An online hobby brand wants a palm-sized, radio-controlled quadcopter that looks like a small bus, for beginners aged fourteen and over who fly in the living room. It is a gift, so it must arrive ready to fly. It travels in a small parcel, and goods broken on arrival or after the first clumsy landing come back at the brand's expense.

The pilot must tell front from rear at a glance, also in a dim room, and the craft must still climb late in the charge. It must work with the brand's present four-channel 2.4 GHz transmitter and its USB charging lead. That lead ends in a two-pin PicoBlade plug of 1.25 mm pitch and gives up to 4.2 V at 0.2 A. The battery must be accepted for air freight under UN 38.3.

The maker is a general toy factory. It has a tool room, presses for plastics and sheet metal, electronics assembly, printing, sewing, ultrasonic welding and packing. Its suppliers offer springs, magnets, motors, cells, circuit boards, turned parts, foams, films and cartons.

| Need | Target or limit |
|---|---|
| Yearly volume | 100,000 |
| Size, propellers included | at most 75 x 75 x 30 mm |
| Flying mass | at most 15 g |
| Flight time on one charge | 4 minutes |
| Recharge with the present lead | within 45 minutes |
| Control range indoors | 20 m |
| Fall onto a wooden floor | 1 m, and flies again |
| Factory cost of the aircraft, without transmitter | under 7 US dollars |

## Design

**What four minutes and 15 g demand**

1. **Loads.** I design for 14.6 g, so each rotor lifts 14.6 / 4 = 3.65 g in hover. For a hard landing on one foot I take 50 times the weight: 0.0146 x 9.81 x 50 = 7.2 N. A 1 m fall stops more sharply than that, since the craft can't yield by 1000 / 50 = 20 mm. The real load must be worked out from its stiffness, and a drop test has the last word.

2. **Cell.** A 3.7 V, 0.1 Ah lithium pouch gives four minutes at a mean of 0.1 x 60 / 4 = 1.5 A. Hover should take about 1.3 A, an estimate. At 0.2 A the lead needs 30 minutes plus the taper. A 0.15 Ah cell would use all 45 minutes before the taper, and weigh more. The cell is bought with its protection board and must come with a UN 38.3 report. It is specified for charging at 2C, since 0.2 A is twice the usual 1C.

**Four rotors and a bus in 75 mm**

3. **Propellers above the roof.** The 30 mm propellers stand at 35 mm pitch, 5 mm apart, and with their guard rings make the craft 69 mm square. They overlap the bus in plan, with more than 1.5 mm between blades and roof. To clear the bus sideways by 1 mm, the rotors would have to move out to about 22 mm from each centreline. With the rings that would take 78 mm, over the limit of 75, and make the arms over a quarter longer.

4. **Guard rings.** Bare blades can hurt an eye, so a nylon guard puts a ring 1 mm thick and 3 mm high round each propeller, 1 mm clear of the blades' tips. The rings are open above the bus to let the canopy off, and each is joined to its two neighbours. Three arms a ring lead down to a hub that presses over the motor's holder. The guard weighs 1.6 g. Without it, hover would take 1.1 A; with it, 1.1 x (14.6 / 13)^1.5 = 1.3 A, and the flight would last 0.1 x 60 / 1.3 = 4.6 minutes, if the cell gives its full 0.1 Ah at that current; its discharge curve must show that. The arms cover 5% of each propeller's disc; what that costs in lift has to be tested.

**Drive at the price**

5. **Motors.** Brushed coreless motors of 6 x 12 mm drive the propellers directly. Each needs one MOSFET, where a brushless motor needs a three-phase driver, so the cost limit decides. At 3.7 V and 0.47 A, with 2.45 ohm and 0.56 mN m/A, speed is (3.7 - 0.47 x 2.45) / 0.00056 = 4,550 rad/s, or about 43,000 rpm. The propeller needs 0.22 mN m there; the motor gives 0.8 at stall. I estimate 7 to 8 g of lift a rotor, and 5.6 g at 3.2 V, still to be tested.

6. **Propellers.** They are nylon, which fills blades that thin from 0.8 mm at the root to 0.35 at the tip. A blind bore of 0.75 mm presses on the 0.8 mm shaft. The shaft bottoms in it, which keeps the hub 0.5 mm off the motor's nose. Two propellers turn each way, so their torques cancel; equal hands sit on the diagonals. Green propellers mark the front, black ones the rear, and lamps on the board must help in a dim room. They must also help when the craft is seen level, since the guard's black rings then hide the blades.

**One board as airframe**

7. **Board.** A 1.0 mm FR4 circuit board is the frame. A moulded frame would still need a board of about 15 x 28 mm for the electronics, plus another mould and eight long wires. Here tracks run out along the arms. A slot lightens each arm and leaves two webs, together about 2.8 mm wide. In the one-foot landing they see 7.2 x 11.4 / (2.8 x 1² / 6) = 176 MPa in bending. A knock from below on a ring's outer edge has a lever of 11.4 + 17 = 28.4 mm. If one arm took the whole landing there, it would see 440 MPa, about where FR4 breaks. The craft tips away from such a knock and the joined rings share it, but by how much isn't worked out. So the slots must be closed: about 6.4 mm of width then sees 7.2 x 28.4 / (6.4 x 1² / 6) = 192 MPa, for some 0.2 g more. Whether that is enough, the drop test must show.

8. **Motor holders that are also feet.** Each motor sits in a nylon sleeve that runs down to the floor. Gluing the can to the board would need curing time, and separate legs. A collar rests on the board, and two barbed spring arms catch under it. The motor goes in afterwards: its steel can blocks the spring arms from bending back. Thrust passes from the can into a ring over its front face, then through the barbs into the board.

**Closing the bus without screws**

9. **Canopy.** An ABS shell with 1.1 mm walls hooks two toes under the front arms and snaps two stirrups over ears on the board's sides. The stirrups spread 0.45 mm to pass and stay sprung by 0.15 mm, so the shell does not rattle. A tall opening in the tail admits the charging plug and lets the flanks flex.

10. **Cell place.** The pouch is centred within 0.3 mm of the rotor centre, on a 0.5 mm foam pad. Its flanks have about 0.8 mm to the shell, for placing, and its top about 0.9 mm, for swelling.

**Wires, switch and aerial**

11. **Supply.** Full throttle draws 4 x 0.47 = 1.9 A for the motors alone, and the small slide switch carries 0.3 A. It therefore only works the gate of a main MOSFET. The charging socket connects straight to the protected cell.

12. **Leads.** Motor leads leave through a notch in the foot and rise to pads under the arm. The cell's leads drop into holes beside the socket. The aerial is a stiff wire hoop, over 2 mm ahead of the pouch. It is shorter than a quarter wave (31 mm at 2.4 GHz), so its far land must load it.

**How it is made at 100,000 a year**

- Board: etched, drilled, populated and routed in panels; inner corners suit a 1 mm cutter.
- Canopy: injection moulded in ABS. One slide a side forms windows and stirrup eye.
- Holders, 400,000 a year: injection moulded in PA6 with four slides.
- Guard: injection moulded in PA6, two plates.
- Propellers: injection moulded in PA6, two plates, in two hands.
- Cell pad: die-cut from double-sided foam tape.
- Bought: motors in two hands, cell, switch, socket and electronic parts.

**Assembly and service**

1. Solder the switch, socket and aerial to the populated board.
2. Press the four holders down until they click.
3. Push the motors in from below with a slit tube that straddles the leads; solder the leads.
4. Press the guard's four hubs over the holders, with the feet on a flat plate.
5. Stick down pad and cell through a template; solder the cell's leads one at a time, switch off.
6. Hook in the canopy's toes, nose down, and press the tail until it snaps.
7. Press on the propellers, with a slit anvil under each motor.

For service, the blades are turned fore and aft, clear of the canopy, and the stirrups are prised outward. A pinch only closes them.

**Check against the brief**

| Target | Verdict |
|---|---|
| 100,000 a year | to be tested in a pilot run; processes suit it |
| 75 x 75 x 30 mm | met: 69 x 69 x 24.5 mm |
| 15 g | to be weighed: 13 + 1.6 = 14.6 g by estimate, which leaves little margin. Closed slots add 0.2 g, and electronic parts, leads and solder, which have no mass in the model, must be added up |
| 4 minutes | to be tested; needs a mean of 1.5 A or less |
| Recharge in 45 minutes | to be tested; 30 minutes plus taper |
| Present lead | plug met by the matching PicoBlade socket, two pins at 1.25 mm pitch; polarity to be checked on the lead |
| Present transmitter | to be tested with the firmware |
| 20 m range | to be tested; aerial match must be trimmed on first boards |
| Climb late in the charge | to be tested; estimate 4 x 5.6 = 22 g of lift at 3.2 V |
| Front told from rear | to be tested in flight, also in a dim room: spinning blades blur, and seen level the rings hide them, so the lamps must help. They need a different colour at each end; colours and places aren't in the model yet |
| 1 m fall | not shown; close the arms' slots, then to be tested with guard rings on: a knock on a ring has a longer lever on the arm than one on the foot |
| UN 38.3 | to be confirmed by the cell supplier's report |
| Under 7 dollars | not costed; served by the board as frame, brushed direct drive and no screws |
| Small parcel, ready to fly | not shown: packing that keeps knocks off the rings must be designed, then dropped with the craft inside |

I accept these weak spots:

- Motors are soldered in, so changing one is bench work.
- A new propeller pressed on without support under the can pushes the motor against its small catches.

**Arms, blades and blocked rotors**

I don't accept these:

- The slotted arms may break in a sharp fall, so their slots must be closed.
- The rings guard the blades' tips; from above and below, the blades can still be touched. The guard needs closer bars there, or the brand must be asked whether a warning is enough.
- A blocked rotor can draw 4.2 / 2.45 = 1.7 A from a full cell, with only firmware to cut it off. That puts 1.7² x 2.45 = 7.1 W into 0.2 g of copper, which warms by some 90 °C a second. Each motor needs a cut-off in hardware that acts within about a second and still lets the motor start. Its trip current and delay have to be worked out; what its resistance costs in lift has to be tested.

The model that follows has no such cut-off, and its arms and guard are still as described; that holds up its release.

design.py (build123d, millimetres) builds the pieces and their assembly, and ends with product, the parts list, where each made piece names the folder of its shop programs. Its other words: bodies: what moves as one, the first standing still; joins: how the copies of a body hold; joints: a tree, each at 0 in the pose drawn; holds_by: the pair that keeps a setting, or hand, or load; stops: copies that meet at the end of a range; cables: drawn only; order: each copy with the way it comes from, and how far; show: about six seconds of the product at work; yearly: how many are made in a year; spec: the ratings, loads, sizes and flows of such a product; turn: leaves its place by turning; drives: what moves each axis; balances: it walks, flies, swims or balances; tolerances: datums, sizes and fits that matter, by piece.

FILE: design.py
"""Mini quadcopter with a bus canopy: a circuit board is its airframe. The nose points to -y."""
import math

from build123d import *


# Rotor pattern and heights above the floor
ROTOR_PITCH = 35
ROTOR_XY = ROTOR_PITCH / 2
HEIGHT = 24.5
BOARD_T = 1.0
BOARD_TOP = 9.5
BOARD_UNDER = BOARD_TOP - BOARD_T
MOTOR_FACE = 17.3
HUB_Z = 18.1
DRAFT = 1
# name, side in x, side in y, hand (1 anticlockwise: A, -1 clockwise: B), angle of the blades
ROTORS = [("front left", -1, -1, 1, 95), ("front right", 1, -1, -1, 81), ("rear right", 1, 1, 1, 27), ("rear left", -1, 1, -1, -21)]

# Frame board: one quarter of the outline as arcs (start, middle, end), from the waist round an arm to its root
ARM_EDGE = [(13.7, 0), (14.6, 4.7), (17.2, 9.2), (19.1, 11.4), (21.0, 13.8), (22.9, 17.2), (23.6, 21.2), (23.0, 22.9), (21.3, 23.7),
            (16.4, 22.9), (12.5, 19.9), (10.6, 15.8), (10.7, 11.4), (10.1, 10.1), (9.4, 8.8), (9.0, 8.4), (8.4, 8.3)]
ARM_SLOT = [(10.2, 6.6), (11.7, 10.2), (13.7, 13.4), (17.0, 11.1), (15.0, 8.4), (13.4, 5.2)]
ARM_SLOT_R = 1.2
WAIST_HOLE_D, WAIST_HOLE_X, WAIST_HOLE_Y = 3.5, 10.5, 2.6
DECK_HALF, DECK_REAR, DECK_NOSE_HALF, DECK_FRONT, DECK_CORNER = 7.5, 14.0, 6.9, -13.7, -11.0  # under the canopy
SEAT_D = 7.6  # opening for a motor holder
KEY_W, KEY_R, KEY_PLAY, KEYWAY_R = 0.8, 4.15, 0.2, 4.45  # clocks the holder
EAR_Y, EAR_L, EAR_OUT = 10.8, 1.5, 0.3  # the canopy's stirrups snap over these two ears
ROUTER_R = 0.5

BORE_D, BORE_BAND, SEAT_L = 5.9, 0.04, 6.5  # press fit for the 6 mm can, still 0.06 tight when the nylon has swollen
SLEEVE_D = 7.4
CAP_D, CAP_T, CAP_HOLE_D = 6.4, 0.7, 3.3
POST_W, POST_ROOT_R = 2.0, 0.4
SLEEVE_TOP = 14.4
COLLAR_R, COLLAR_H, COLLAR_LAND = 4.35, 1.45, 0.35
NECK_D = 7.4
# four crush ribs stand 0.1 over the board's opening, and the can wedges them out by 0.07 more
RIB_CREST_D, RIB_ARC, RIB_ANGLE, RIB_LEAD_IN = 7.7, 8, 62, 0.8
GAP_W, SLIDE_DRAFT = 2.5, 3  # gaps in the collar
LANCE_W, LANCE_ROOT, LANCE_SLIT = 1.8, 3.4, 0.7  # two spring arms that catch under the board
BARB_R, BARB_RAMP, BARB_LAND = 4.25, 1.6, 0.2
BARB_BITE, BARB_SLOPE = 0.1, 35  # the barb's top bears on any board from 0.9, and its crest clicks under one of 1.2
FOOT_D, FOOT_ROUND = 7.3, 0.3
NOTCH_W, NOTCH_H, NOTCH_R = 2.2, 2.4, 0.9  # two notches in the foot's rim
FOOT_BORE_D = 6.1  # lead-in for the motor
CATCH_H, CATCH_L, CATCH_PLAY, CATCH_ROOT = 0.2, 1.2, 0.05, 0.1  # keeps the motor in on a hard landing
TONGUE_ROOT = 8.2  # each catch is on a spring tongue that hangs from here

# Coreless motor 6 x 12
MOTOR_D, MOTOR_L, CAN_T = 6, 12, 0.3
NOSE_D, NOSE_H = 2.2, 0.3
SHAFT_D, SHAFT_OUT, SHAFT_PLAY, SHAFT_CHAMFER = 0.8, 4.5, 0.03, 0.1
TUBE_D, BUSH_D, BUSH_L, TUBE_END = 1.8, 1.5, 1.2, -8.2
MAGNET_D, MAGNET_TOP = 4.1, -1.2
WINDING_D, WINDING_T, WINDING_TOP = 5.1, 0.35, -0.8
DISC_TOP, DISC_T, COMMUTATOR_D, COMMUTATOR_END = -8.5, 0.7, 1.4, -10.9
END_CAP_T, END_CAP_RIM, END_CAP_WALL = 0.9, 1.2, 0.6
SEGMENTS, SEGMENT_GAP, SEGMENT_T = 5, 0.08, 0.1
BRUSH_T, BRUSH_H, BRUSH_L, BRUSH_Z = 0.1, 0.6, 2.2, -10.7
BRUSH_POST, BRUSH_POST_L, BRUSH_POST_W = 1.4, 1, 0.7

# Propeller, from the lower end of its hub; in nylon, which fills a thinner blade than ABS or PP
PROP_D = 30
HUB_D, HUB_END_D, HUB_L = 2.8, 2.7, HEIGHT - HUB_Z
HUB_DOME, HUB_TIP_D = 1.4, 1.1
HUB_HOLE_D, HUB_HOLE_L = 0.7, 1.9  # recess in the dome
HUB_BORE_D, HUB_BORE_BAND = 0.75, 0.03
HUB_BORE_L = MOTOR_FACE + SHAFT_OUT - HUB_Z  # the shaft bottoms here, so the hub can't rub on the motor
HUB_LEAD_IN, HUB_LEAD_ANGLE = 0.3, 53
BLADE_ROWS = [(0.5, 0.8, -1.2, 4.0, 29, 0.1, 0.8), (2, 1.0, -1.55, 3.95, 27, 0.15, 0.75), (4, 1.35, -1.95, 3.9, 24, 0.2, 0.7), (6, 1.6, -2.25, 3.8, 22, 0.25, 0.65),
              (8, 1.8, -2.4, 3.7, 20, 0.3, 0.6), (10, 1.9, -2.3, 3.65, 18, 0.3, 0.55), (12, 1.9, -1.95, 3.6, 17, 0.25, 0.55), (13.4, 1.65, -1.5, 3.6, 16, 0.2, 0.5),
              (14.3, 1.25, -1.05, 3.65, 15, 0.15, 0.45), (14.8, 0.8, -0.6, 3.7, 15, 0.08, 0.4), (PROP_D / 2, 0.4, -0.2, 3.75, 15, 0.03, 0.35)]
AEROFOIL = [(0.03, 0.5), (0.12, 0.85), (0.3, 1), (0.55, 1), (0.8, 0.8)]  # share of the chord behind the round nose, share of the thickness there
BLADE_EDGE = 0.22  # trailing edge

# Guard, from the underside of its hubs, which rest on the holders' collars
GUARD_Z = BOARD_TOP + COLLAR_H
GUARD_GAP, GUARD_T, GUARD_H, GUARD_LOW = 1, 1, 3, 20.3  # a ring round each propeller; its lower edge above the floor
GUARD_HUB_D, GUARD_HUB_H, GUARD_BORE_D = 9, 2.4, 7.3  # press fit over the holder's sleeve
GUARD_ARM_W, GUARD_ARM_H, GUARD_ARM_END, GUARD_ARM_DROP = 1, 2, 0.8, 0.2  # each arm's end stands up into the ring
GUARD_BRIDGE_L = 2  # joins neighbouring rings

# Canopy, from its rim
CANOPY_WALL = 1.1
SCREEN_LEAN, CORNER_INSET = 0.02, 0.8  # keep the wall even behind the leaning windscreen
# height, half width, nose y, y of the nose's corners, tail y
CANOPY_ROWS = [(0, 8.4, -14.9, -11.9, 14.4), (3, 8.2, -14.3, -11.4, 14.2), (6, 7.9, -13.0, -10.4, 13.9), (10, 7.3, -10.3, -8.2, 13.4)]
NOSE_NARROWS, TAIL_NARROWS = 0.25, 0.1
NOSE_CORNER_R, TAIL_CORNER_R, ROOF_EDGE_R = 1.7, 1.8, 1.4
ROOF_ARC = [(-16, 8.6), (-2, 9.4), (16, 8.3)]  # y, height
BOSS_H, BOSS_FLARE, BOSS_CORNER_R, BOSS_TAPER, BOSS_EDGE_R = 0.8, 0.5, 0.9, 28, 0.4
PANEL_W, PANEL_FRONT, PANEL_REAR, PANEL_TOP, PANEL_SLOPE = 8.4, -2.5, 7.3, 9.65, 2
PAD_X, PAD_W, PAD_L = 2.25, 2.9, 2.1
PADS = [(side * PAD_X, y, top) for y, top in ((-6.9, 9.65), (9.9, 9.45)) for side in (-1, 1)]
DIMPLE_W, DIMPLE_L = 2.6, 1.8  # core the pads out from inside
ROOF_SLOT_X, ROOF_SLOT_Y, ROOF_SLOT_W, ROOF_SLOT_L = 2.05, 0.8, 2.0, 7.8
WINDOW_X, WINDOW_Y, WINDOW_Z, WINDOW_PITCH, WINDOW_L, WINDOW_H, WINDOW_R = 6, 1.7, 4.4, 6.7, 5.4, 4.6, 1.9
HOOK_GAP = 1.15  # from the rim to what catches under the board
TOE_X, TOE_W, TOE_T, TOE_HEEL, TOE_BACK, TOE_TIP = 7.2, 1.05, 1.25, -10.5, -8.5, -7.7  # two stiff toes under the front arms' roots
TOE_RAKE, TOE_LEAD_L, TOE_LEAD_H = 0.6, 0.3, 0.2
STIRRUP_W, STIRRUP_T, STIRRUP_EYE, STIRRUP_BAR = 4.2, 1.1, 2.2, 1.6
STIRRUP_PINCH, STIRRUP_LAND, STIRRUP_TIP = 0.15, 0.6, 0.4  # each stays sprung against the deck's edge, so the canopy can't rattle
STIRRUP_X = DECK_HALF - STIRRUP_PINCH
PORT_W, PORT_H, PORT_R = 8.2, 6.5, 1.5  # opening in the tail for the charging socket, tall so that the flanks spring apart with the stirrups

# Cell 651220 and its pad, with room all round for the cell's tolerance, its placing and its swelling
CELL_T, CELL_W, CELL_L, CELL_FRONT, CELL_R, CELL_END_R = 6.5, 12, 16.5, -8.5, 2.2, 1.5
TAPE_T, TAPE_LAP, TAB_L, TAB_T, TAB_W, TAB_Z, TAB_R = 0.05, 5, 3.5, 2.6, 10, 3.4, 0.8
CELL_PAD_T, CELL_PAD_W, CELL_PAD_L, CELL_PAD_R = 0.5, 9, 15, 1
CELL_Y = CELL_FRONT + CELL_L / 2
CELL_Z = BOARD_TOP + CELL_PAD_T

# Slide switch (PCM12 size) under the tail, and charging socket (PicoBlade 53261, 1.25 pitch) on top of it
SWITCH_AT = (0, 12.1)
SWITCH_L, SWITCH_W, SWITCH_H, SWITCH_TRAVEL = 6.7, 2.6, 1.4, 1.5
SWITCH_SHIFT, SWITCH_TAGS = -0.03, (-2.25, 0.75, 2.25)
SWITCH_TAG_T, SWITCH_TAG_W, SWITCH_TAG_OUT, SWITCH_EAR_OUT = 0.15, 0.4, 0.9, 0.5
SWITCH_PEG_D, SWITCH_PEG_L, SWITCH_PEG_HOLE, SWITCH_PEG_PITCH = 0.8, 0.5, 0.9, 3
LEVER_W, LEVER_T, LEVER_OUT, LEVER_PLAY, LEVER_CHAMFER = 1.3, 0.8, 1.5, 0.05, 0.2
SOCKET_AT = (0, 11.4)
SOCKET_W, SOCKET_L, SOCKET_H, SOCKET_BACK, SOCKET_WALL, SOCKET_DEEP = 4.25, 4.2, 3.4, 1.6, 0.5, 3.2
SOCKET_PITCH, SOCKET_PIN_W, SOCKET_PIN_L, SOCKET_BLADE_W, SOCKET_TAIL, SOCKET_TAG_T = 1.25, 0.3, 2.5, 0.5, 1.0, 0.25
SOCKET_WING_W, SOCKET_WING_L, SOCKET_WING_H, SOCKET_WING_BACK, SOCKET_TAB_W, SOCKET_TAB_L = 7.65, 2.2, 2.6, 0.6, 7.25, 2.8

# Leads and where they are soldered
MOTOR_LEAD_D, CELL_LEAD_D, AERIAL_D = 0.6, 0.8, 0.5
MOTOR_PADS = [(11.45, 14.5), (11.6, 12.3)]  # plus and minus, under the rear right arm, with room for the iron
CELL_HOLES, CELL_HOLE_D = [(-5.6, 12.1), (5.6, 12.1)], 0.8  # plus and minus, either side of the socket and 4 behind the pouch
# the aerial is a stiff hoop behind the windscreen, soldered at both feet: its feed, and a land that goes nowhere
AERIAL_HOLES, AERIAL_HOLE_D = [(-4.5, -11.6), (4.5, -11.6)], 0.6
AERIAL_H, AERIAL_R, AERIAL_TOP_Y = 5.6, 2.8, -10.9
MOTOR_LEAD_PITCH, MOTOR_LEAD_BACK, MOTOR_LEAD_OUT, MOTOR_LEAD_Z = 0.9, -0.3, 3.2, 1.6
CELL_LEAD_X, CELL_LEAD_BEND = 1, 3

LOW = (Align.CENTER, Align.CENTER, Align.MIN)
HIGH = (Align.CENTER, Align.CENTER, Align.MAX)


def board_face():
    """The routed outline of the airframe, with its slots and openings."""
    root_x, root_y = ARM_EDGE[-1]
    with BuildSketch() as face:
        with BuildLine():
            for k in range(0, len(ARM_EDGE) - 1, 2):
                ThreePointArc(*ARM_EDGE[k:k + 3])
            Polyline((root_x, root_y), (0, root_y), (0, 0), ARM_EDGE[0])
        make_face()
        mirror(about=Plane.YZ)
        mirror(about=Plane.XZ)
        with BuildLine():
            side = [(DECK_NOSE_HALF, DECK_CORNER), (DECK_NOSE_HALF, 0), (DECK_HALF, 0), (DECK_HALF, DECK_REAR)]
            Polyline(*side, *[(-x, y) for x, y in side[::-1]])
            ThreePointArc((-DECK_NOSE_HALF, DECK_CORNER), (0, DECK_FRONT), side[0])
        make_face()
        fillet([v for v in face.vertices() if min(abs(abs(v.X) - half) for half in (DECK_HALF, DECK_NOSE_HALF)) < 0.01], ROUTER_R)
        with Locations((0, EAR_Y)):
            Rectangle(2 * (DECK_HALF + EAR_OUT), EAR_L + 2 * ROUTER_R)
        with Locations((0, EAR_Y)), GridLocations(2 * (DECK_HALF + ROUTER_R), EAR_L + 2 * ROUTER_R, 2, 2):
            Circle(ROUTER_R, mode=Mode.SUBTRACT)
        fillet([v for v in face.vertices() if math.dist((abs(v.X), abs(v.Y)), ARM_EDGE[12]) < 0.01], 2 * ROUTER_R)

        with BuildSketch(mode=Mode.PRIVATE) as openings:
            with BuildLine():
                ThreePointArc(*ARM_SLOT[:3])
                Line(*ARM_SLOT[2:4])
                ThreePointArc(*ARM_SLOT[3:])
                Line(ARM_SLOT[-1], ARM_SLOT[0])
            make_face()
            fillet(openings.vertices(), ARM_SLOT_R)
            with Locations((WAIST_HOLE_X, WAIST_HOLE_Y)):
                Circle(WAIST_HOLE_D / 2)
            with Locations(Location((ROTOR_XY, ROTOR_XY), 225)):
                Circle(SEAT_D / 2)
                RectangleRounded(KEYWAY_R, KEY_W + 2 * KEY_PLAY, ROUTER_R, align=(Align.MIN, Align.CENTER))
            mirror(about=Plane.YZ)
            mirror(about=Plane.XZ)
        add(openings.sketch, mode=Mode.SUBTRACT)
    return face.sketch


def make_frame_board():
    with BuildPart() as board:
        extrude(board_face(), BOARD_T, dir=(0, 0, 1))
        with Locations(*CELL_HOLES):
            Hole(CELL_HOLE_D / 2)
        with Locations(*AERIAL_HOLES):
            Hole(AERIAL_HOLE_D / 2)
        with Locations(SWITCH_AT), GridLocations(SWITCH_PEG_PITCH, 0, 2, 1):
            Hole(SWITCH_PEG_HOLE / 2)
    return board.part


def holder_room():
    """What the holder's core forms: the motor's seat, its two catches and the notches in the foot."""
    motor_end, root = MOTOR_FACE - MOTOR_L, MOTOR_D / 2 + CATCH_ROOT
    with BuildPart() as room:
        with BuildSketch(Plane.XZ):
            Polygon((0, 0), (FOOT_BORE_D / 2, 0), (BORE_D / 2, MOTOR_FACE - SEAT_L), (BORE_D / 2, MOTOR_FACE), (0, MOTOR_FACE), align=None)
        revolve(axis=Axis.Z)
        with BuildSketch(Plane.YZ):
            Polygon((root, motor_end - CATCH_PLAY), (MOTOR_D / 2 - CATCH_H, motor_end - CATCH_H), (root, motor_end - CATCH_L), align=None)
            mirror(about=Plane.YZ)
        extrude(amount=LANCE_W / 2, both=True, mode=Mode.SUBTRACT)
        with BuildSketch(Plane.YZ.rotated((0, 0, 45))) as notch:
            Trapezoid(NOTCH_W, NOTCH_H, 90 - DRAFT, align=(Align.CENTER, Align.MIN))
            fillet(notch.vertices().group_by(Axis.Y)[-1], NOTCH_R)
        extrude(amount=COLLAR_R, both=True)
    return room.part


def arm_slits(angle, window, arm):
    """What frees two opposite spring arms from the holder's wall. window, arm: the heights between which each lies."""
    with BuildPart() as slits:
        with BuildSketch(Plane.XY.offset(window[0])):
            with PolarLocations(SLEEVE_D / 2, 2, angle):
                Trapezoid(LANCE_W + 2 * LANCE_SLIT, SLEEVE_D / 2, 90 - DRAFT, rotation=90)
        extrude(amount=window[1] - window[0])
        with BuildSketch(Plane.XY.offset(arm[0])):
            with PolarLocations(SLEEVE_D / 2, 2, angle):
                Trapezoid(LANCE_W, SLEEVE_D / 2, 90 - DRAFT, rotation=-90)
        extrude(amount=arm[1] - arm[0], mode=Mode.SUBTRACT)
    return slits.part


def make_motor_holder():
    """Pressed down into the board until the collar seats and two lances click under it. The motor then goes in from below, and wedges ribs and lances tight."""
    cap_top, collar_top = MOTOR_FACE + CAP_T, BOARD_TOP + COLLAR_H
    lance_top, crest = (BOARD_UNDER + BARB_BITE - (r - SEAT_D / 2) * math.tan(math.radians(BARB_SLOPE)) for r in (NECK_D / 2, BARB_R))
    with BuildPart() as holder:
        with BuildSketch(Plane.XZ) as profile:
            Polygon((0, 0), (FOOT_D / 2, 0), (NECK_D / 2, LANCE_ROOT), (NECK_D / 2, BOARD_TOP), (COLLAR_R, BOARD_TOP), (COLLAR_R, BOARD_TOP + COLLAR_LAND),
                    (SLEEVE_D / 2, collar_top), (SLEEVE_D / 2, cap_top), (0, cap_top), align=None)
            fillet([v for v in profile.vertices() if v.X > 1 and (v.Y < 0.01 or v.Y > cap_top - 0.01)], FOOT_ROUND)
        revolve(axis=Axis.Z)
        # a barb on each lance
        with BuildSketch(Plane.XZ):
            Polygon((0, lance_top), (0, crest - BARB_LAND - BARB_RAMP), (NECK_D / 2, crest - BARB_LAND - BARB_RAMP),
                    (BARB_R, crest - BARB_LAND), (BARB_R, crest), (NECK_D / 2, lance_top), align=None)
        bead = revolve(axis=Axis.Z, mode=Mode.PRIVATE)
        add(bead & Box(2 * COLLAR_R, LANCE_W + LANCE_SLIT, HEIGHT, align=LOW, mode=Mode.PRIVATE))
        # lances stand up from the foot's closed ring; the tongues with the motor's catches hang down toward it
        add(arm_slits(0, (LANCE_ROOT, BOARD_TOP), (LANCE_ROOT, lance_top)), mode=Mode.SUBTRACT)
        add(arm_slits(90, (LANCE_ROOT, TONGUE_ROOT), (MOTOR_FACE - MOTOR_L - CATCH_L, TONGUE_ROOT)), mode=Mode.SUBTRACT)
        # crush ribs on the neck, tapered below
        with BuildSketch(Plane.XZ):
            Polygon((BORE_D / 2, BOARD_TOP), (BORE_D / 2, BOARD_UNDER - RIB_LEAD_IN), (NECK_D / 2, BOARD_UNDER - RIB_LEAD_IN),
                    (RIB_CREST_D / 2, BOARD_UNDER), (RIB_CREST_D / 2, BOARD_TOP), align=None)
        rib = revolve(axis=Axis.Z, revolution_arc=RIB_ARC, mode=Mode.PRIVATE)
        for angle in (RIB_ANGLE, -RIB_ANGLE):
            with PolarLocations(0, 2, angle - RIB_ARC / 2):
                add(rib)
        # key under the part of the collar that faces the board's middle
        with BuildSketch(Plane.XY.offset(BOARD_UNDER)):
            with Locations(Rot(0, 0, 45)):
                Rectangle(KEY_R, KEY_W, align=(Align.MIN, Align.CENTER))
        extrude(amount=BOARD_T)
        # four windows leave the posts, which carry the cap ring
        with BuildSketch(Plane.XY.offset(SLEEVE_TOP)) as windows:
            with GridLocations(POST_W + SLEEVE_D, POST_W + SLEEVE_D, 2, 2):
                Rectangle(SLEEVE_D, SLEEVE_D)
        openings = extrude(amount=MOTOR_FACE - SLEEVE_TOP, mode=Mode.PRIVATE)
        for opening in openings.solids():
            add(opening.fillet(POST_ROOT_R, opening.edges().group_by(Axis.Z)[0]), mode=Mode.SUBTRACT)
        with BuildSketch(Plane.XY.offset(MOTOR_FACE)):
            add(windows.sketch_local)
            Circle(CAP_D / 2, mode=Mode.SUBTRACT)
        extrude(amount=CAP_T, mode=Mode.SUBTRACT)
        # gaps in the collar, under the posts
        with BuildSketch(Plane.XY.offset(BOARD_TOP)):
            with PolarLocations(SLEEVE_D / 2, 4):
                Trapezoid(GAP_W, SLEEVE_D / 2, 90 - SLIDE_DRAFT, rotation=90)
        extrude(amount=COLLAR_H, mode=Mode.SUBTRACT)
        add(holder_room(), mode=Mode.SUBTRACT)
        with Locations((0, 0, cap_top)):
            Hole(CAP_HOLE_D / 2, 2 * CAP_T)
    return holder.part


def camber_point(row, share, above=0.0):
    """(y, z) on a blade's camber line, or above it, at that share of the chord behind the leading edge."""
    _, lead, trail, height, angle, camber, _ = row
    y = lead + share * (trail - lead)
    return y, height + y * math.tan(math.radians(angle)) + 4 * camber * share * (1 - share) + above


def make_propeller_a():
    """Turns anticlockwise, seen from above. The blades are thin cambered aerofoils."""
    with BuildPart() as propeller:
        for row in BLADE_ROWS:
            halves = [(share, full * row[-1] / 2) for share, full in AEROFOIL] + [(1, BLADE_EDGE / 2)]
            upper, lower = ([camber_point(row, share, side * half) for share, half in halves] for side in (1, -1))
            with BuildSketch(Plane.YZ.offset(row[0])):
                with BuildLine():
                    Spline(*upper[::-1], camber_point(row, 0), *lower)
                    Line(lower[-1], upper[-1])
                make_face()
        loft()
        add(propeller.part.rotate(Axis.Z, 180))
        with BuildSketch(Plane.XZ):
            with BuildLine():
                Polyline((0, HUB_L), (0, 0), (HUB_END_D / 2, 0), (HUB_D / 2, HUB_L / 2), (HUB_D / 2, HUB_L - HUB_DOME))
                TangentArc((HUB_D / 2, HUB_L - HUB_DOME), (HUB_TIP_D / 2, HUB_L), tangent=(0, 1))
                Line((HUB_TIP_D / 2, HUB_L), (0, HUB_L))
            make_face()
        revolve(axis=Axis.Z)
        with Locations(Plane.XY.rotated((180, 0, 0))):
            CounterSinkHole(HUB_BORE_D / 2, HUB_BORE_D / 2 + HUB_LEAD_IN / 2, HUB_BORE_L, HUB_LEAD_ANGLE)
        with Locations((0, 0, HUB_L)):
            Hole(HUB_HOLE_D / 2, HUB_HOLE_L)
    return propeller.part


def make_propeller_b():
    """Turns clockwise, seen from above."""
    with BuildPart() as propeller:
        add(mirror(make_propeller_a(), about=Plane.XZ, mode=Mode.PRIVATE))
    return propeller.part


def make_guard():
    """Pressed down over the four holders. Its rings are open toward the middle, so the canopy passes between them."""
    radius, rise = PROP_D / 2 + GUARD_GAP + GUARD_T / 2, GUARD_LOW - GUARD_Z
    root, low = (GUARD_BORE_D + GUARD_HUB_D) / 4, (GUARD_HUB_H - GUARD_ARM_H) / 2
    inner, outer = radius - GUARD_ARM_END / 2, radius + GUARD_ARM_END / 2
    with BuildPart() as quarter:
        with BuildSketch(Plane.XZ):
            with Locations((radius, rise)):
                Trapezoid(GUARD_T, GUARD_H, 90 - DRAFT, align=(Align.CENTER, Align.MIN))
        revolve(axis=Axis.Z, revolution_arc=270)
        add(ring(GUARD_HUB_D, GUARD_BORE_D, GUARD_HUB_H, 0))
        with BuildSketch(Plane.XZ.offset(-GUARD_ARM_W / 2)):
            Polygon((root, low), (outer, rise - GUARD_ARM_H), (outer, rise + GUARD_H / 2), (inner, rise + GUARD_H / 2),
                    (inner, rise - GUARD_ARM_DROP), (root, low + GUARD_ARM_H), align=None)
        arm = extrude(amount=GUARD_ARM_W, mode=Mode.PRIVATE)
        with PolarLocations(0, 3, 45, 270):
            add(arm)
    with BuildPart() as guard:
        with Locations((-ROTOR_XY, ROTOR_XY)):  # the rear left quarter
            add(quarter.part)
        mirror(about=Plane.YZ)
        mirror(about=Plane.XZ)
        with Locations((0, 0, rise)), PolarLocations(ROTOR_XY + GUARD_BRIDGE_L / 2, 4):
            Box(GUARD_BRIDGE_L, ROTOR_PITCH - 2 * radius, GUARD_H, align=LOW)
    return guard.part


def canopy_body(wall=0.0):
    """The bus's outer form, or with a wall the room inside it."""
    with BuildPart() as body:
        for z, half, nose, corner, tail in CANOPY_ROWS:
            lean = wall * (1 + SCREEN_LEAN * z)
            with BuildSketch(Plane.XY.offset(z)) as plan:
                with BuildLine():
                    flank = [(half - wall - NOSE_NARROWS, corner + CORNER_INSET * lean), (half - wall, WINDOW_Y), (half - wall - TAIL_NARROWS, tail - wall)]
                    other = [(-x, y) for x, y in flank]
                    ThreePointArc(*flank)
                    Line(flank[2], other[2])
                    ThreePointArc(*other[::-1])
                    ThreePointArc(other[0], (0, nose + lean), flank[0])
                make_face()
                fillet(plan.vertices().group_by(Axis.Y)[-1], TAIL_CORNER_R - wall)
                fillet(plan.vertices().group_by(Axis.Y)[0], NOSE_CORNER_R - wall)
        loft()
        with BuildSketch(Plane.YZ):
            with BuildLine():
                roof = [(y, z - wall) for y, z in ROOF_ARC]
                ThreePointArc(*roof)
                Polyline(roof[2], (roof[2][0], HEIGHT), (roof[0][0], HEIGHT), roof[0])
            make_face()
        extrude(amount=ROTOR_XY, both=True, mode=Mode.SUBTRACT)
        fillet(body.faces().sort_by(Axis.Z)[-1].edges(), ROOF_EDGE_R - wall)
    return body.part


def roof_boss(width, length):
    """A soft-edged pad that hangs under z = 0."""
    with BuildPart() as boss:
        with BuildSketch(Plane.XY.offset(-BOSS_H)):
            RectangleRounded(width + BOSS_FLARE, length + BOSS_FLARE, BOSS_CORNER_R)
        extrude(amount=BOSS_H, taper=BOSS_TAPER)
        fillet(boss.faces().sort_by(Axis.Z)[-1].edges(), BOSS_EDGE_R)
    return boss.part


def canopy_windows():
    """The three windows of the +x side, as the pins that form them."""
    with BuildPart() as pins:
        with BuildSketch(Plane.YZ.offset(WINDOW_X)):
            with Locations((WINDOW_Y, WINDOW_Z)), GridLocations(WINDOW_PITCH, 0, 3, 1):
                RectangleRounded(WINDOW_L, WINDOW_H, WINDOW_R)
        extrude(amount=ROTOR_XY, taper=-DRAFT)
    return pins.part


def roof_slots():
    """The two slots in the roof, as the pins that form them."""
    with BuildPart() as pins:
        with BuildSketch(Plane.XY.offset(ROOF_ARC[1][1] - 2 * CANOPY_WALL)):
            with Locations((0, ROOF_SLOT_Y)), GridLocations(2 * ROOF_SLOT_X, 0, 2, 1):
                SlotOverall(ROOF_SLOT_L, ROOF_SLOT_W, rotation=90)
        extrude(amount=3 * CANOPY_WALL, taper=-2 * DRAFT)
    return pins.part


def canopy_skin():
    """The outer form with the roof's panel, pads and slots."""
    with BuildPart() as skin:
        add(canopy_body())
        with Locations(Location((0, PANEL_REAR, PANEL_TOP), (PANEL_SLOPE, 0, 0)) * Pos(0, (PANEL_FRONT - PANEL_REAR) / 2)):
            add(roof_boss(PANEL_W, PANEL_REAR - PANEL_FRONT))
        with Locations(*PADS):
            add(roof_boss(PAD_W, PAD_L))
        add(roof_slots(), mode=Mode.SUBTRACT)
    return skin.part


def canopy_room():
    """What the core forms: the inside, with a dimple under each roof pad."""
    with BuildPart() as room:
        add(canopy_body(CANOPY_WALL))
        with BuildSketch(*[Plane.XY.shift_origin((x, y, 0)).offset(top - CANOPY_WALL - BOSS_H) for x, y, top in PADS]):
            SlotOverall(DIMPLE_W, DIMPLE_L)
        extrude(amount=BOSS_H, taper=BOSS_TAPER)
    return room.part


def canopy_port():
    """The opening for the charging socket, open to the rim."""
    with BuildPart() as port:
        with BuildSketch(Plane.XZ.offset(-SOCKET_AT[1])) as opening:
            Trapezoid(PORT_W, PORT_H, 90 - SLIDE_DRAFT, align=(Align.CENTER, Align.MIN))
            fillet(opening.vertices().group_by(Axis.Y)[-1], PORT_R)
        extrude(amount=-SOCKET_L)
    return port.part


def canopy_legs():
    """Two toes in front, and two stirrups behind that pass outside the deck and snap inward over its ears."""
    sole, outer, tip = -HOOK_GAP - TOE_T, STIRRUP_X + STIRRUP_T, -HOOK_GAP - STIRRUP_BAR
    with BuildPart() as legs:
        with BuildSketch(Plane.YZ.offset(TOE_X)):
            Polygon((TOE_HEEL, 0), (TOE_HEEL + TOE_RAKE, sole), (TOE_TIP, sole), (TOE_TIP, -HOOK_GAP - TOE_LEAD_H),
                    (TOE_TIP - TOE_LEAD_L, -HOOK_GAP), (TOE_BACK, -HOOK_GAP), (TOE_BACK, 0), align=None)
        extrude(amount=TOE_W)
        with BuildSketch(Plane.XZ.offset(-EAR_Y)):
            Polygon((STIRRUP_X, 0), (STIRRUP_X, -HOOK_GAP - STIRRUP_LAND), (outer - STIRRUP_TIP, tip), (outer, tip), (outer, 0), align=None)
        extrude(amount=STIRRUP_W / 2, both=True)
        with Locations((outer, EAR_Y)):
            Box(3 * STIRRUP_T, STIRRUP_EYE, HOOK_GAP, align=HIGH, mode=Mode.SUBTRACT)
        mirror(about=Plane.YZ)
    return legs.part


def make_canopy():
    """Hooked on nose down by its toes, then pressed down at the tail. A pinch on its sides only closes the stirrups; they are prised outward to open it."""
    with BuildPart() as canopy:
        add(canopy_skin())
        add(canopy_room(), mode=Mode.SUBTRACT)
        add(canopy_windows(), mode=Mode.SUBTRACT)
        add(canopy_windows().mirror(Plane.YZ), mode=Mode.SUBTRACT)
        add(canopy_port(), mode=Mode.SUBTRACT)
        add(canopy_legs())
    return canopy.part


def make_cell_pad():
    """Double-sided foam tape: it holds the cell and keeps it off the vias."""
    with BuildPart() as pad:
        with BuildSketch():
            RectangleRounded(CELL_PAD_W, CELL_PAD_L, CELL_PAD_R)
        extrude(amount=CELL_PAD_T)
    return pad.part


def make_cell():
    with BuildPart() as cell:
        Box(CELL_W, CELL_L, CELL_T, align=LOW)
        fillet(cell.edges().filter_by(Axis.Y), CELL_R)
        fillet(cell.faces().sort_by(Axis.Y)[0].edges(), CELL_END_R)
    return cell.part


def make_cell_head():
    """The cell's tabs and protection board, wrapped in polyimide tape that laps onto the pouch."""
    with BuildPart() as head:
        with BuildSketch(Plane.XZ.offset(TAPE_LAP - CELL_L / 2)):
            with Locations((0, CELL_T / 2)):
                RectangleRounded(CELL_W + 2 * TAPE_T, CELL_T + 2 * TAPE_T, CELL_R + TAPE_T)
        extrude(amount=-TAPE_LAP - 2 * TAPE_T)
        with Locations((0, CELL_L / 2, TAB_Z)):
            Box(TAB_W, TAB_L, TAB_T, align=(Align.CENTER, Align.MIN, Align.MIN))
        fillet(head.faces().sort_by(Axis.Y)[-1].edges(), TAB_R)
        add(make_cell(), mode=Mode.SUBTRACT)
    return head.part


def ring(outer_d, inner_d, top, bottom):
    with BuildPart() as tube:
        with BuildSketch(Plane.XY.offset(bottom)):
            Circle(outer_d / 2)
            Circle(inner_d / 2, mode=Mode.SUBTRACT)
        extrude(amount=top - bottom)
    return tube.part


def make_motor_can():
    """The drawn steel shell closes the magnet's circuit; its front face lies on z = 0."""
    with BuildPart() as can:
        Cylinder(MOTOR_D / 2, MOTOR_L, align=HIGH)
        fillet(can.edges().group_by(Axis.Z)[-1], CAN_T)
        with Locations((0, 0, -CAN_T)):
            Cylinder(MOTOR_D / 2 - CAN_T, MOTOR_L, align=HIGH, mode=Mode.SUBTRACT)
        add(ring(NOSE_D, TUBE_D, NOSE_H, MAGNET_TOP))
        Hole(TUBE_D / 2)
    return can.part


def make_motor_tube():
    return ring(TUBE_D, BUSH_D, NOSE_H, TUBE_END)


def make_motor_bush():
    return ring(BUSH_D, SHAFT_D + SHAFT_PLAY, BUSH_L, 0)


def make_motor_magnet():
    return ring(MAGNET_D, TUBE_D, MAGNET_TOP, TUBE_END)


def make_motor_end_cap():
    """Carries the brushes, and takes the shaft's end load."""
    with BuildPart() as cap:
        with Locations((0, 0, -MOTOR_L)):
            Cylinder(MOTOR_D / 2 - CAN_T, END_CAP_T + END_CAP_RIM, align=LOW)
        with Locations((0, 0, END_CAP_T - MOTOR_L)):
            Cylinder(MOTOR_D / 2 - CAN_T - END_CAP_WALL, END_CAP_RIM, align=LOW, mode=Mode.SUBTRACT)
        with Locations((0, 0, END_CAP_T - MOTOR_L)), PolarLocations(0, 2), Locations((BRUSH_POST, (COMMUTATOR_D + BRUSH_T) / 2)):
            Box(BRUSH_POST_L, BRUSH_POST_W, END_CAP_RIM, align=(Align.MIN, Align.CENTER, Align.MIN))
    return cap.part


def make_motor_brush():
    """A leaf that stands out of its post and lies on the commutator."""
    with BuildPart() as brush:
        with Locations((BRUSH_POST, COMMUTATOR_D / 2, BRUSH_Z)):
            Box(BRUSH_L, BRUSH_T, BRUSH_H, align=(Align.MAX, Align.MIN, Align.MIN))
    return brush.part


def make_motor_shaft():
    with BuildPart() as shaft:
        with Locations((0, 0, SHAFT_OUT)):
            Cylinder(SHAFT_D / 2, SHAFT_OUT + MOTOR_L - END_CAP_T, align=HIGH)
        chamfer(shaft.edges().filter_by(GeomType.CIRCLE), SHAFT_CHAMFER)
    return shaft.part


def make_motor_commutator():
    """Five segments on a hub whose disc carries the winding."""
    with BuildPart() as commutator:
        add(ring(WINDING_D - 2 * WINDING_T, SHAFT_D, DISC_TOP, DISC_TOP - DISC_T))
        add(ring(COMMUTATOR_D, SHAFT_D, DISC_TOP - DISC_T, COMMUTATOR_END))
        with Locations((0, 0, DISC_TOP - DISC_T)), PolarLocations(COMMUTATOR_D / 2, SEGMENTS):
            Box(2 * SEGMENT_T, SEGMENT_GAP, DISC_TOP - DISC_T - COMMUTATOR_END, align=HIGH, mode=Mode.SUBTRACT)
    return commutator.part


def make_motor_winding():
    """The ironless copper cup that turns between magnet and can."""
    return ring(WINDING_D, WINDING_D - 2 * WINDING_T, WINDING_TOP, DISC_TOP - DISC_T)


def make_switch_body():
    """Hangs under z = 0; its pegs and solder tags point to the board."""
    with BuildPart() as body:
        with Locations((0, SWITCH_SHIFT)):
            Box(SWITCH_L, SWITCH_W, SWITCH_H, align=HIGH)
            with GridLocations(SWITCH_L, SWITCH_W - SWITCH_TAG_W, 2, 2):
                Box(2 * SWITCH_EAR_OUT, SWITCH_TAG_W, SWITCH_TAG_T, align=HIGH)
        with Locations(*[(x, SWITCH_SHIFT - SWITCH_W / 2) for x in SWITCH_TAGS]):
            Box(SWITCH_TAG_W, 2 * SWITCH_TAG_OUT, SWITCH_TAG_T, align=HIGH)
        with GridLocations(SWITCH_PEG_PITCH, 0, 2, 1):
            Cylinder(SWITCH_PEG_D / 2, SWITCH_PEG_L, align=LOW)
        with Locations((0, SWITCH_SHIFT, -SWITCH_H / 2)):
            Box(LEVER_W + SWITCH_TRAVEL, SWITCH_W, LEVER_T + LEVER_PLAY, align=(Align.CENTER, Align.MIN, Align.CENTER), mode=Mode.SUBTRACT)
    return body.part


def make_switch_lever():
    with BuildPart() as lever:
        with Locations((0, SWITCH_SHIFT + LEVER_PLAY, -SWITCH_H / 2)):
            Box(LEVER_W, SWITCH_W / 2 + LEVER_OUT, LEVER_T, align=(Align.CENTER, Align.MIN, Align.CENTER))
        chamfer(lever.faces().sort_by(Axis.Y)[-1].edges().filter_by(Axis.Z), LEVER_CHAMFER)
    return lever.part


def make_charging_socket():
    """Stands on z = 0 with its mouth to +y; a soldered tab under each wing takes the plug's forces, and the slot in its wall keys the plug."""
    rearward = (Align.CENTER, Align.MIN, Align.MIN)
    with BuildPart() as socket:
        with Locations((0, -SOCKET_BACK)):
            Box(SOCKET_W, SOCKET_L, SOCKET_H, align=rearward)
        with Locations((0, -SOCKET_WING_BACK)):
            Box(SOCKET_WING_W, SOCKET_WING_L, SOCKET_WING_H, align=rearward)
            Box(SOCKET_TAB_W, SOCKET_TAB_L, SOCKET_TAG_T, align=rearward)
        with BuildSketch(Plane.XZ.offset(SOCKET_BACK - SOCKET_L)):
            with Locations((0, SOCKET_H / 2)):
                Rectangle(SOCKET_W - 2 * SOCKET_WALL, SOCKET_H - 2 * SOCKET_WALL)
            Rectangle(SOCKET_PITCH, SOCKET_H)
        extrude(amount=SOCKET_DEEP, mode=Mode.SUBTRACT)
        with GridLocations(SOCKET_PITCH, 0, 2, 1):
            with Locations((0, -SOCKET_BACK - SOCKET_TAIL)):
                Box(SOCKET_PIN_W, SOCKET_TAIL, SOCKET_TAG_T, align=rearward)
            with Locations((0, SOCKET_L - SOCKET_BACK - SOCKET_DEEP, SOCKET_H / 2)):
                Box(SOCKET_PIN_W, SOCKET_PIN_L, SOCKET_BLADE_W, align=rearward)
    return socket.part


def motor_leads(x, y, hand):
    """Plus and minus leave the end cap, pass the notch in the foot and rise to their pads under the arm."""
    colours = ("white", "black") if hand > 0 else ("red", "blue")
    at = lambda inward, aside, z: [x * (ROTOR_XY - (inward + aside) / math.sqrt(2)), y * (ROTOR_XY - (inward - aside) / math.sqrt(2)), z]
    return [{"d": MOTOR_LEAD_D, "finish": f"{colour} plastic", "through": [
        ["frame", at(MOTOR_LEAD_BACK, aside, MOTOR_FACE - MOTOR_L), [0, 0, -1]],
        ["frame", at(MOTOR_LEAD_OUT, aside, MOTOR_LEAD_Z), [-x, -y, 0]],
        ["frame", [x * pad[0], y * pad[1], BOARD_UNDER], [0, 0, 1]]]}
        for colour, pad, aside in zip(colours, MOTOR_PADS, (MOTOR_LEAD_PITCH / 2, -MOTOR_LEAD_PITCH / 2))]


def cell_lead(colour, hole):
    """From the end of the cell's head, out over the socket and down into its hole."""
    side, y, z = math.copysign(1, hole[0]), CELL_FRONT + CELL_L + TAB_L + CELL_LEAD_D / 2, CELL_Z + TAB_Z + TAB_T / 2
    return {"d": CELL_LEAD_D, "finish": f"{colour} plastic", "through": [
        ["frame", [side * CELL_LEAD_X, y, z], [side, 0, 0]],
        ["frame", [hole[0] - side * CELL_LEAD_BEND, y, z], [side, 0, 0]],
        ["frame", [*hole, z - CELL_LEAD_BEND], [0, 0, -1]],
        ["frame", [*hole, BOARD_TOP], [0, 0, -1]]]}


def aerial():
    """Bent in a jig from solid wire. It stands 2 or more ahead of the pouch and touches nothing; its far land loads it to a quarter wave."""
    (left, y), (right, _) = AERIAL_HOLES
    top, knee = BOARD_TOP + AERIAL_H, BOARD_TOP + AERIAL_H - AERIAL_R
    lean = (AERIAL_TOP_Y - y) / AERIAL_H
    knee_y = AERIAL_TOP_Y - lean * AERIAL_R
    return {"d": AERIAL_D, "finish": "copper", "through": [
        ["frame", [left, y, BOARD_TOP], [0, lean, 1]],
        ["frame", [left, knee_y, knee], [0, lean, 1]],
        ["frame", [left + AERIAL_R, AERIAL_TOP_Y, top], [1, 0, 0]],
        ["frame", [right - AERIAL_R, AERIAL_TOP_Y, top], [1, 0, 0]],
        ["frame", [right, knee_y, knee], [0, -lean, -1]],
        ["frame", [right, y, BOARD_TOP], [0, -lean, -1]]]}


if __name__ == "__main__":
    holder, propeller_a, propeller_b = make_motor_holder(), make_propeller_a(), make_propeller_b()
    can, tube, bush, magnet, end_cap, brush = make_motor_can(), make_motor_tube(), make_motor_bush(), make_motor_magnet(), make_motor_end_cap(), make_motor_brush()
    shaft, commutator, winding = make_motor_shaft(), make_motor_commutator(), make_motor_winding()
    seats = [Pos(x * ROTOR_XY, y * ROTOR_XY) * Rot(0, 0, math.degrees(math.atan2(-y, -x)) - 45) for _, x, y, _, _ in ROTORS]
    motors = [seat * Pos(0, 0, MOTOR_FACE) for seat in seats]
    hubs = [Pos(x * ROTOR_XY, y * ROTOR_XY, HUB_Z) * Rot(0, 0, angle) for _, x, y, _, angle in ROTORS]
    assembly = Compound(children=[
        Pos(0, 0, BOARD_UNDER) * make_frame_board(),  # Frame board-1
        Pos(0, 0, BOARD_TOP) * make_canopy(),  # Canopy-1
        Pos(0, CELL_Y, BOARD_TOP) * make_cell_pad(),  # Cell pad-1
        Pos(0, CELL_Y, CELL_Z) * make_cell(),  # Cell-1
        Pos(0, CELL_Y, CELL_Z) * make_cell_head(),  # Cell head-1
        Pos(*SWITCH_AT, BOARD_UNDER) * make_switch_body(),  # Switch body-1
        Pos(*SWITCH_AT, BOARD_UNDER) * Pos(SWITCH_TRAVEL / 2) * make_switch_lever(),  # Switch lever-1
        Pos(*SOCKET_AT, BOARD_TOP) * make_charging_socket(),  # Charging socket-1
        *[seat * holder for seat in seats],  # Motor holder
        Pos(0, 0, GUARD_Z) * make_guard(),  # Guard-1
        *[motor * can for motor in motors],  # Motor can
        *[motor * tube for motor in motors],  # Motor tube
        *[motor * Pos(0, 0, z) * bush for motor in motors for z in (NOSE_H - BUSH_L, TUBE_END)],  # Motor bush
        *[motor * magnet for motor in motors],  # Motor magnet
        *[motor * end_cap for motor in motors],  # Motor end cap
        *[motor * Rot(0, 0, turn) * brush for motor in motors for turn in (0, 180)],  # Motor brush
        *[motor * shaft for motor in motors],  # Motor shaft
        *[motor * commutator for motor in motors],  # Motor commutator
        *[motor * winding for motor in motors],  # Motor winding
        hubs[0] * propeller_a,  # Front propeller A-1
        hubs[1] * propeller_b,  # Front propeller B-1
        hubs[2] * propeller_a,  # Rear propeller A-1
        hubs[3] * propeller_b,  # Rear propeller B-1
    ])

GREEN, BLACK = "#84dc3c plastic", "black plastic"
MOTOR = "coreless motor 6 x 12, shaft 0.8, 3.7 V, 0.6 A, 60000 rpm unloaded; two clockwise (red plus, blue minus) and two anticlockwise (white plus, black minus)"
CELL = "lithium polymer pouch cell 651220, 3.7 V, 0.1 Ah, 25C, rated for charging at 2C, with protection board and leads"
SWITCH = "slide switch SPDT, 6.7 x 2.6, 1.5 mm travel, right angle, surface mount, 0.3 A"
PROPELLERS = ["Front propeller A-1", "Front propeller B-1", "Rear propeller A-1", "Rear propeller B-1"]
NAMES = [f"{name} rotor" for name, *_ in ROTORS]
STATORS = [[f"Motor {part}-{n}" for part in ("can", "tube", "magnet", "end cap")] + [f"Motor {part}-{2 * n - k}" for part in ("bush", "brush") for k in (1, 0)] for n in (1, 2, 3, 4)]
ARMATURES = [[f"Motor {part}-{n}" for part in ("shaft", "commutator", "winding")] for n in (1, 2, 3, 4)]


def turns(*counts):
    """So many turns of each rotor, in the order of ROTORS."""
    return {name: 360 * count for name, count in zip(NAMES, counts)}


product = {
    "name": "Mini quadcopter toy with bus canopy",
    "yearly": 100000,
    "pieces": {
        "Frame board": {"folder": "frame_board", "material": "FR4", "finish": BLACK},  # black solder mask with bare edges
        "Canopy": {"folder": "canopy", "material": "ABS", "finish": GREEN},
        "Motor holder": {"folder": "motor_holder", "material": "PA6", "finish": BLACK},
        "Guard": {"folder": "guard", "material": "PA6", "finish": BLACK},
        "Front propeller A": {"folder": "propeller_a", "material": "PA6", "finish": GREEN},
        "Front propeller B": {"folder": "propeller_b", "material": "PA6", "finish": GREEN},
        "Rear propeller A": {"folder": "propeller_a", "material": "PA6", "finish": BLACK},
        "Rear propeller B": {"folder": "propeller_b", "material": "PA6", "finish": BLACK},
        "Cell pad": {"folder": "cell_pad", "material": "foam", "finish": "dark grey foam"},
        "Cell": {"bought": CELL, "material": "foil pouch, lithium polymer", "finish": "silver foil", "grams": 2.7},
        "Cell head": {"bought": CELL, "material": "circuit board under polyimide tape", "finish": "#c8780f plastic", "grams": 0.3},
        "Switch body": {"bought": SWITCH, "material": "zinc steel", "finish": "zinc steel", "grams": 0.07},
        "Switch lever": {"bought": SWITCH, "material": "nylon", "finish": BLACK, "grams": 0.01},
        "Charging socket": {"bought": "PicoBlade header 53261-0271, 2 pins, 1.25 pitch, right angle, surface mount with two solder tabs, 1 A", "material": "nylon", "finish": "white plastic", "grams": 0.1},
        "Motor can": {"bought": MOTOR, "material": "steel, nickel plated", "finish": "nickel", "grams": 0.53},
        "Motor tube": {"bought": MOTOR, "material": "brass", "finish": "brass", "grams": 0.05},
        "Motor bush": {"bought": MOTOR, "material": "sintered bronze", "finish": "bronze", "grams": 0.01},
        "Motor magnet": {"bought": MOTOR, "material": "neodymium magnet", "finish": "dark grey steel", "grams": 0.52},
        "Motor end cap": {"bought": MOTOR, "material": "nylon", "finish": "white plastic", "grams": 0.04},
        "Motor brush": {"bought": MOTOR, "material": "phosphor bronze", "finish": "bronze", "grams": 0.001},
        "Motor shaft": {"bought": MOTOR, "material": "stainless steel", "finish": "steel", "grams": 0.06},
        "Motor commutator": {"bought": MOTOR, "material": "copper on nylon", "finish": "brass", "grams": 0.02},
        "Motor winding": {"bought": MOTOR, "material": "copper", "finish": "copper", "grams": 0.2},
    },
    "bodies": {"frame": ["Frame board-1"], "switch": ["Switch lever-1"], **{name: [*armature, propeller] for name, armature, propeller in zip(NAMES, ARMATURES, PROPELLERS)}},
    "joins": [
        ["Switch body-1", "Frame board-1", "solder"],
        ["Charging socket-1", "Frame board-1", "solder"],
        *[["Cell pad-1", other, "glue"] for other in ("Frame board-1", "Cell-1")],  # no glue is added: the tape is self-adhesive
        ["Canopy-1", "Frame board-1", "snap"],
        *[[f"Motor holder-{n}", "Frame board-1", join] for n in (1, 2, 3, 4) for join in ("press", "snap")],  # ribs and lances; the motor's can then locks both
        *[[f"Motor can-{n}", f"Motor holder-{n}", "press"] for n in (1, 2, 3, 4)],  # it also snaps in between cap ring and catches
        *[["Guard-1", f"Motor holder-{n}", "press"] for n in (1, 2, 3, 4)],
        *[[propeller, armature[0], "press"] for propeller, armature in zip(PROPELLERS, ARMATURES)],
    ],
    "joints": [
        *[{"name": name, "type": "hinge", "on": "frame", "moves": name, "at": [x * ROTOR_XY, y * ROTOR_XY, MOTOR_FACE], "axis": [0, 0, hand]} for name, (_, x, y, hand, _) in zip(NAMES, ROTORS)],
        {"name": "switch", "type": "slide", "on": "frame", "moves": "switch", "at": [*SWITCH_AT, BOARD_UNDER - SWITCH_H / 2], "axis": [-1, 0, 0], "range": [0, SWITCH_TRAVEL],
         "holds_by": ["Switch body-1", "Switch lever-1"]},
    ],
    "stops": [{"joint": "switch", "at": end, "between": ["Switch lever-1", "Switch body-1"]} for end in (0, SWITCH_TRAVEL)],
    # 2.45 ohm, 0.56 mN m an ampere. Full throttle at 3.7 V: 43,000 rpm, 0.47 A, 7 to 8 g of lift a rotor; at 3.2 V still 5.6 g or more. Stall: 1.5 A.
    "drives": [{"joint": name, "by": [stator[0], armature[0]], "rated": 0.00022, "peak": 0.0008, "speed": 258000} for name, stator, armature in zip(NAMES, STATORS, ARMATURES)],
    "balances": True,
    "tolerances": {  # the moulds are ground to suit, so that these press fits stay tight
        **{copy[:-2]: {"features": [{"at": [HUB_BORE_D / 2, 0, HUB_BORE_L / 2], "size": [-HUB_BORE_BAND, HUB_BORE_BAND]}]} for copy in PROPELLERS},
        "Motor holder": {"features": [{"at": [BORE_D / 2, 0, MOTOR_FACE - SEAT_L / 2], "size": [-BORE_BAND, BORE_BAND]},
                                      {"at": [SLEEVE_D / 2, 0, GUARD_Z + GUARD_HUB_H / 2], "size": [-BORE_BAND, BORE_BAND]}]},
        "Guard": {"features": [{"at": [x * ROTOR_XY + GUARD_BORE_D / 2, y * ROTOR_XY, GUARD_HUB_H / 2], "size": [-BORE_BAND, BORE_BAND]} for _, x, y, _, _ in ROTORS]},
    },
    # Rails:
    #   CELL  cell with its protection board, 3.7 V (4.2 full): red and black lead to J1; feeds the main MOSFET Q6
    #   VBAT  CELL through Q6, about 1.3 A in hover, 2.5 A at most: feeds motors, lamps and the regulator U4
    #   +3V0  regulator U4, 3.0 V, 30 mA: controller U1, gyro and accelerometer U2, radio U3
    # SW1 carries only the 40 uA at Q6's gate. Switched off, motors, lamps and logic are all cut from the cell.
    # Motors 1 to 4: MOSFETs Q1 to Q4, tracks along the arms, pads M1 to M4, two leads each. Lamps: MOSFET Q5.
    # The sensor is on the controller's I2C bus, the radio on its SPI bus, with the aerial wire at J3.
    # The controller's firmware, loaded at TP1 to TP5, is no part of this design. It stops the motors when the link is lost,
    # the craft lies upset or VBAT sags under a blocked rotor. Pull-downs hold Q1 to Q5 off while it starts.
    "cables": [
        *[lead for _, x, y, hand, _ in ROTORS for lead in motor_leads(x, y, hand)],
        *[cell_lead(colour, hole) for colour, hole in zip(("red", "black"), CELL_HOLES)],
        aerial(),
    ],
    "order": [  # leads are soldered from below at their piece's step, with the switch off; the aerial before the cell
        {"put": ["Frame board-1"]},
        {"put": ["Switch body-1", "Switch lever-1"], "from": [0, 0, -1], "travel": 10},
        {"put": ["Charging socket-1"], "from": [0, 0, 1], "travel": 10},
        {"put": [f"Motor holder-{n}" for n in (1, 2, 3, 4)], "from": [0, 0, 1], "travel": 15},
        # the cap ring lies in a nest; a slit tube, which straddles the leads, pushes on the can's rim
        *[{"put": stator + armature, "from": [0, 0, -1], "travel": 25} for stator, armature in zip(STATORS, ARMATURES)],
        {"put": ["Guard-1"], "from": [0, 0, 1], "travel": 15},  # with the holders' feet on a flat plate
        {"put": ["Cell pad-1"], "from": [0, 0, 1], "travel": 15},  # pad and cell are placed through a template that sits on the deck's ears
        {"put": ["Cell-1", "Cell head-1"], "from": [0, 0, 1], "travel": 15},  # then its leads go into their holes, one after the other
        {"put": ["Canopy-1"], "turn": {"at": [0, TOE_BACK, BOARD_UNDER], "axis": [1, 0, 0], "angle": 20}, "path": [[0, -1.2, 0], [0, 0, 15]]},
        {"put": PROPELLERS, "from": [0, 0, 1], "travel": 10},  # with a slit anvil under each motor
    ],
    "show": [
        {"move": {"switch": SWITCH_TRAVEL}, "seconds": 0.5},
        {"light": True, "seconds": 0.5},
        {"move": turns(1, 1, 1, 1), "seconds": 1, "steady": True},  # spool up
        {"move": turns(5, 5, 5, 5), "seconds": 1.5, "steady": True},  # climb
        {"move": turns(7, 7, 9, 9), "seconds": 1.2, "steady": True},  # forward: the rear pair runs faster
        {"move": turns(11, 9, 13, 11), "seconds": 1.2, "steady": True},  # yaw: one diagonal runs faster
    ],
    "spec": {"size": [ROTOR_PITCH + PROP_D + 2 * (GUARD_GAP + GUARD_T), ROTOR_PITCH + PROP_D + 2 * (GUARD_GAP + GUARD_T), HEIGHT], "grams": 14.6, "volts": 3.7, "watts": 5.5, "run_hours": 4 / 60},
}
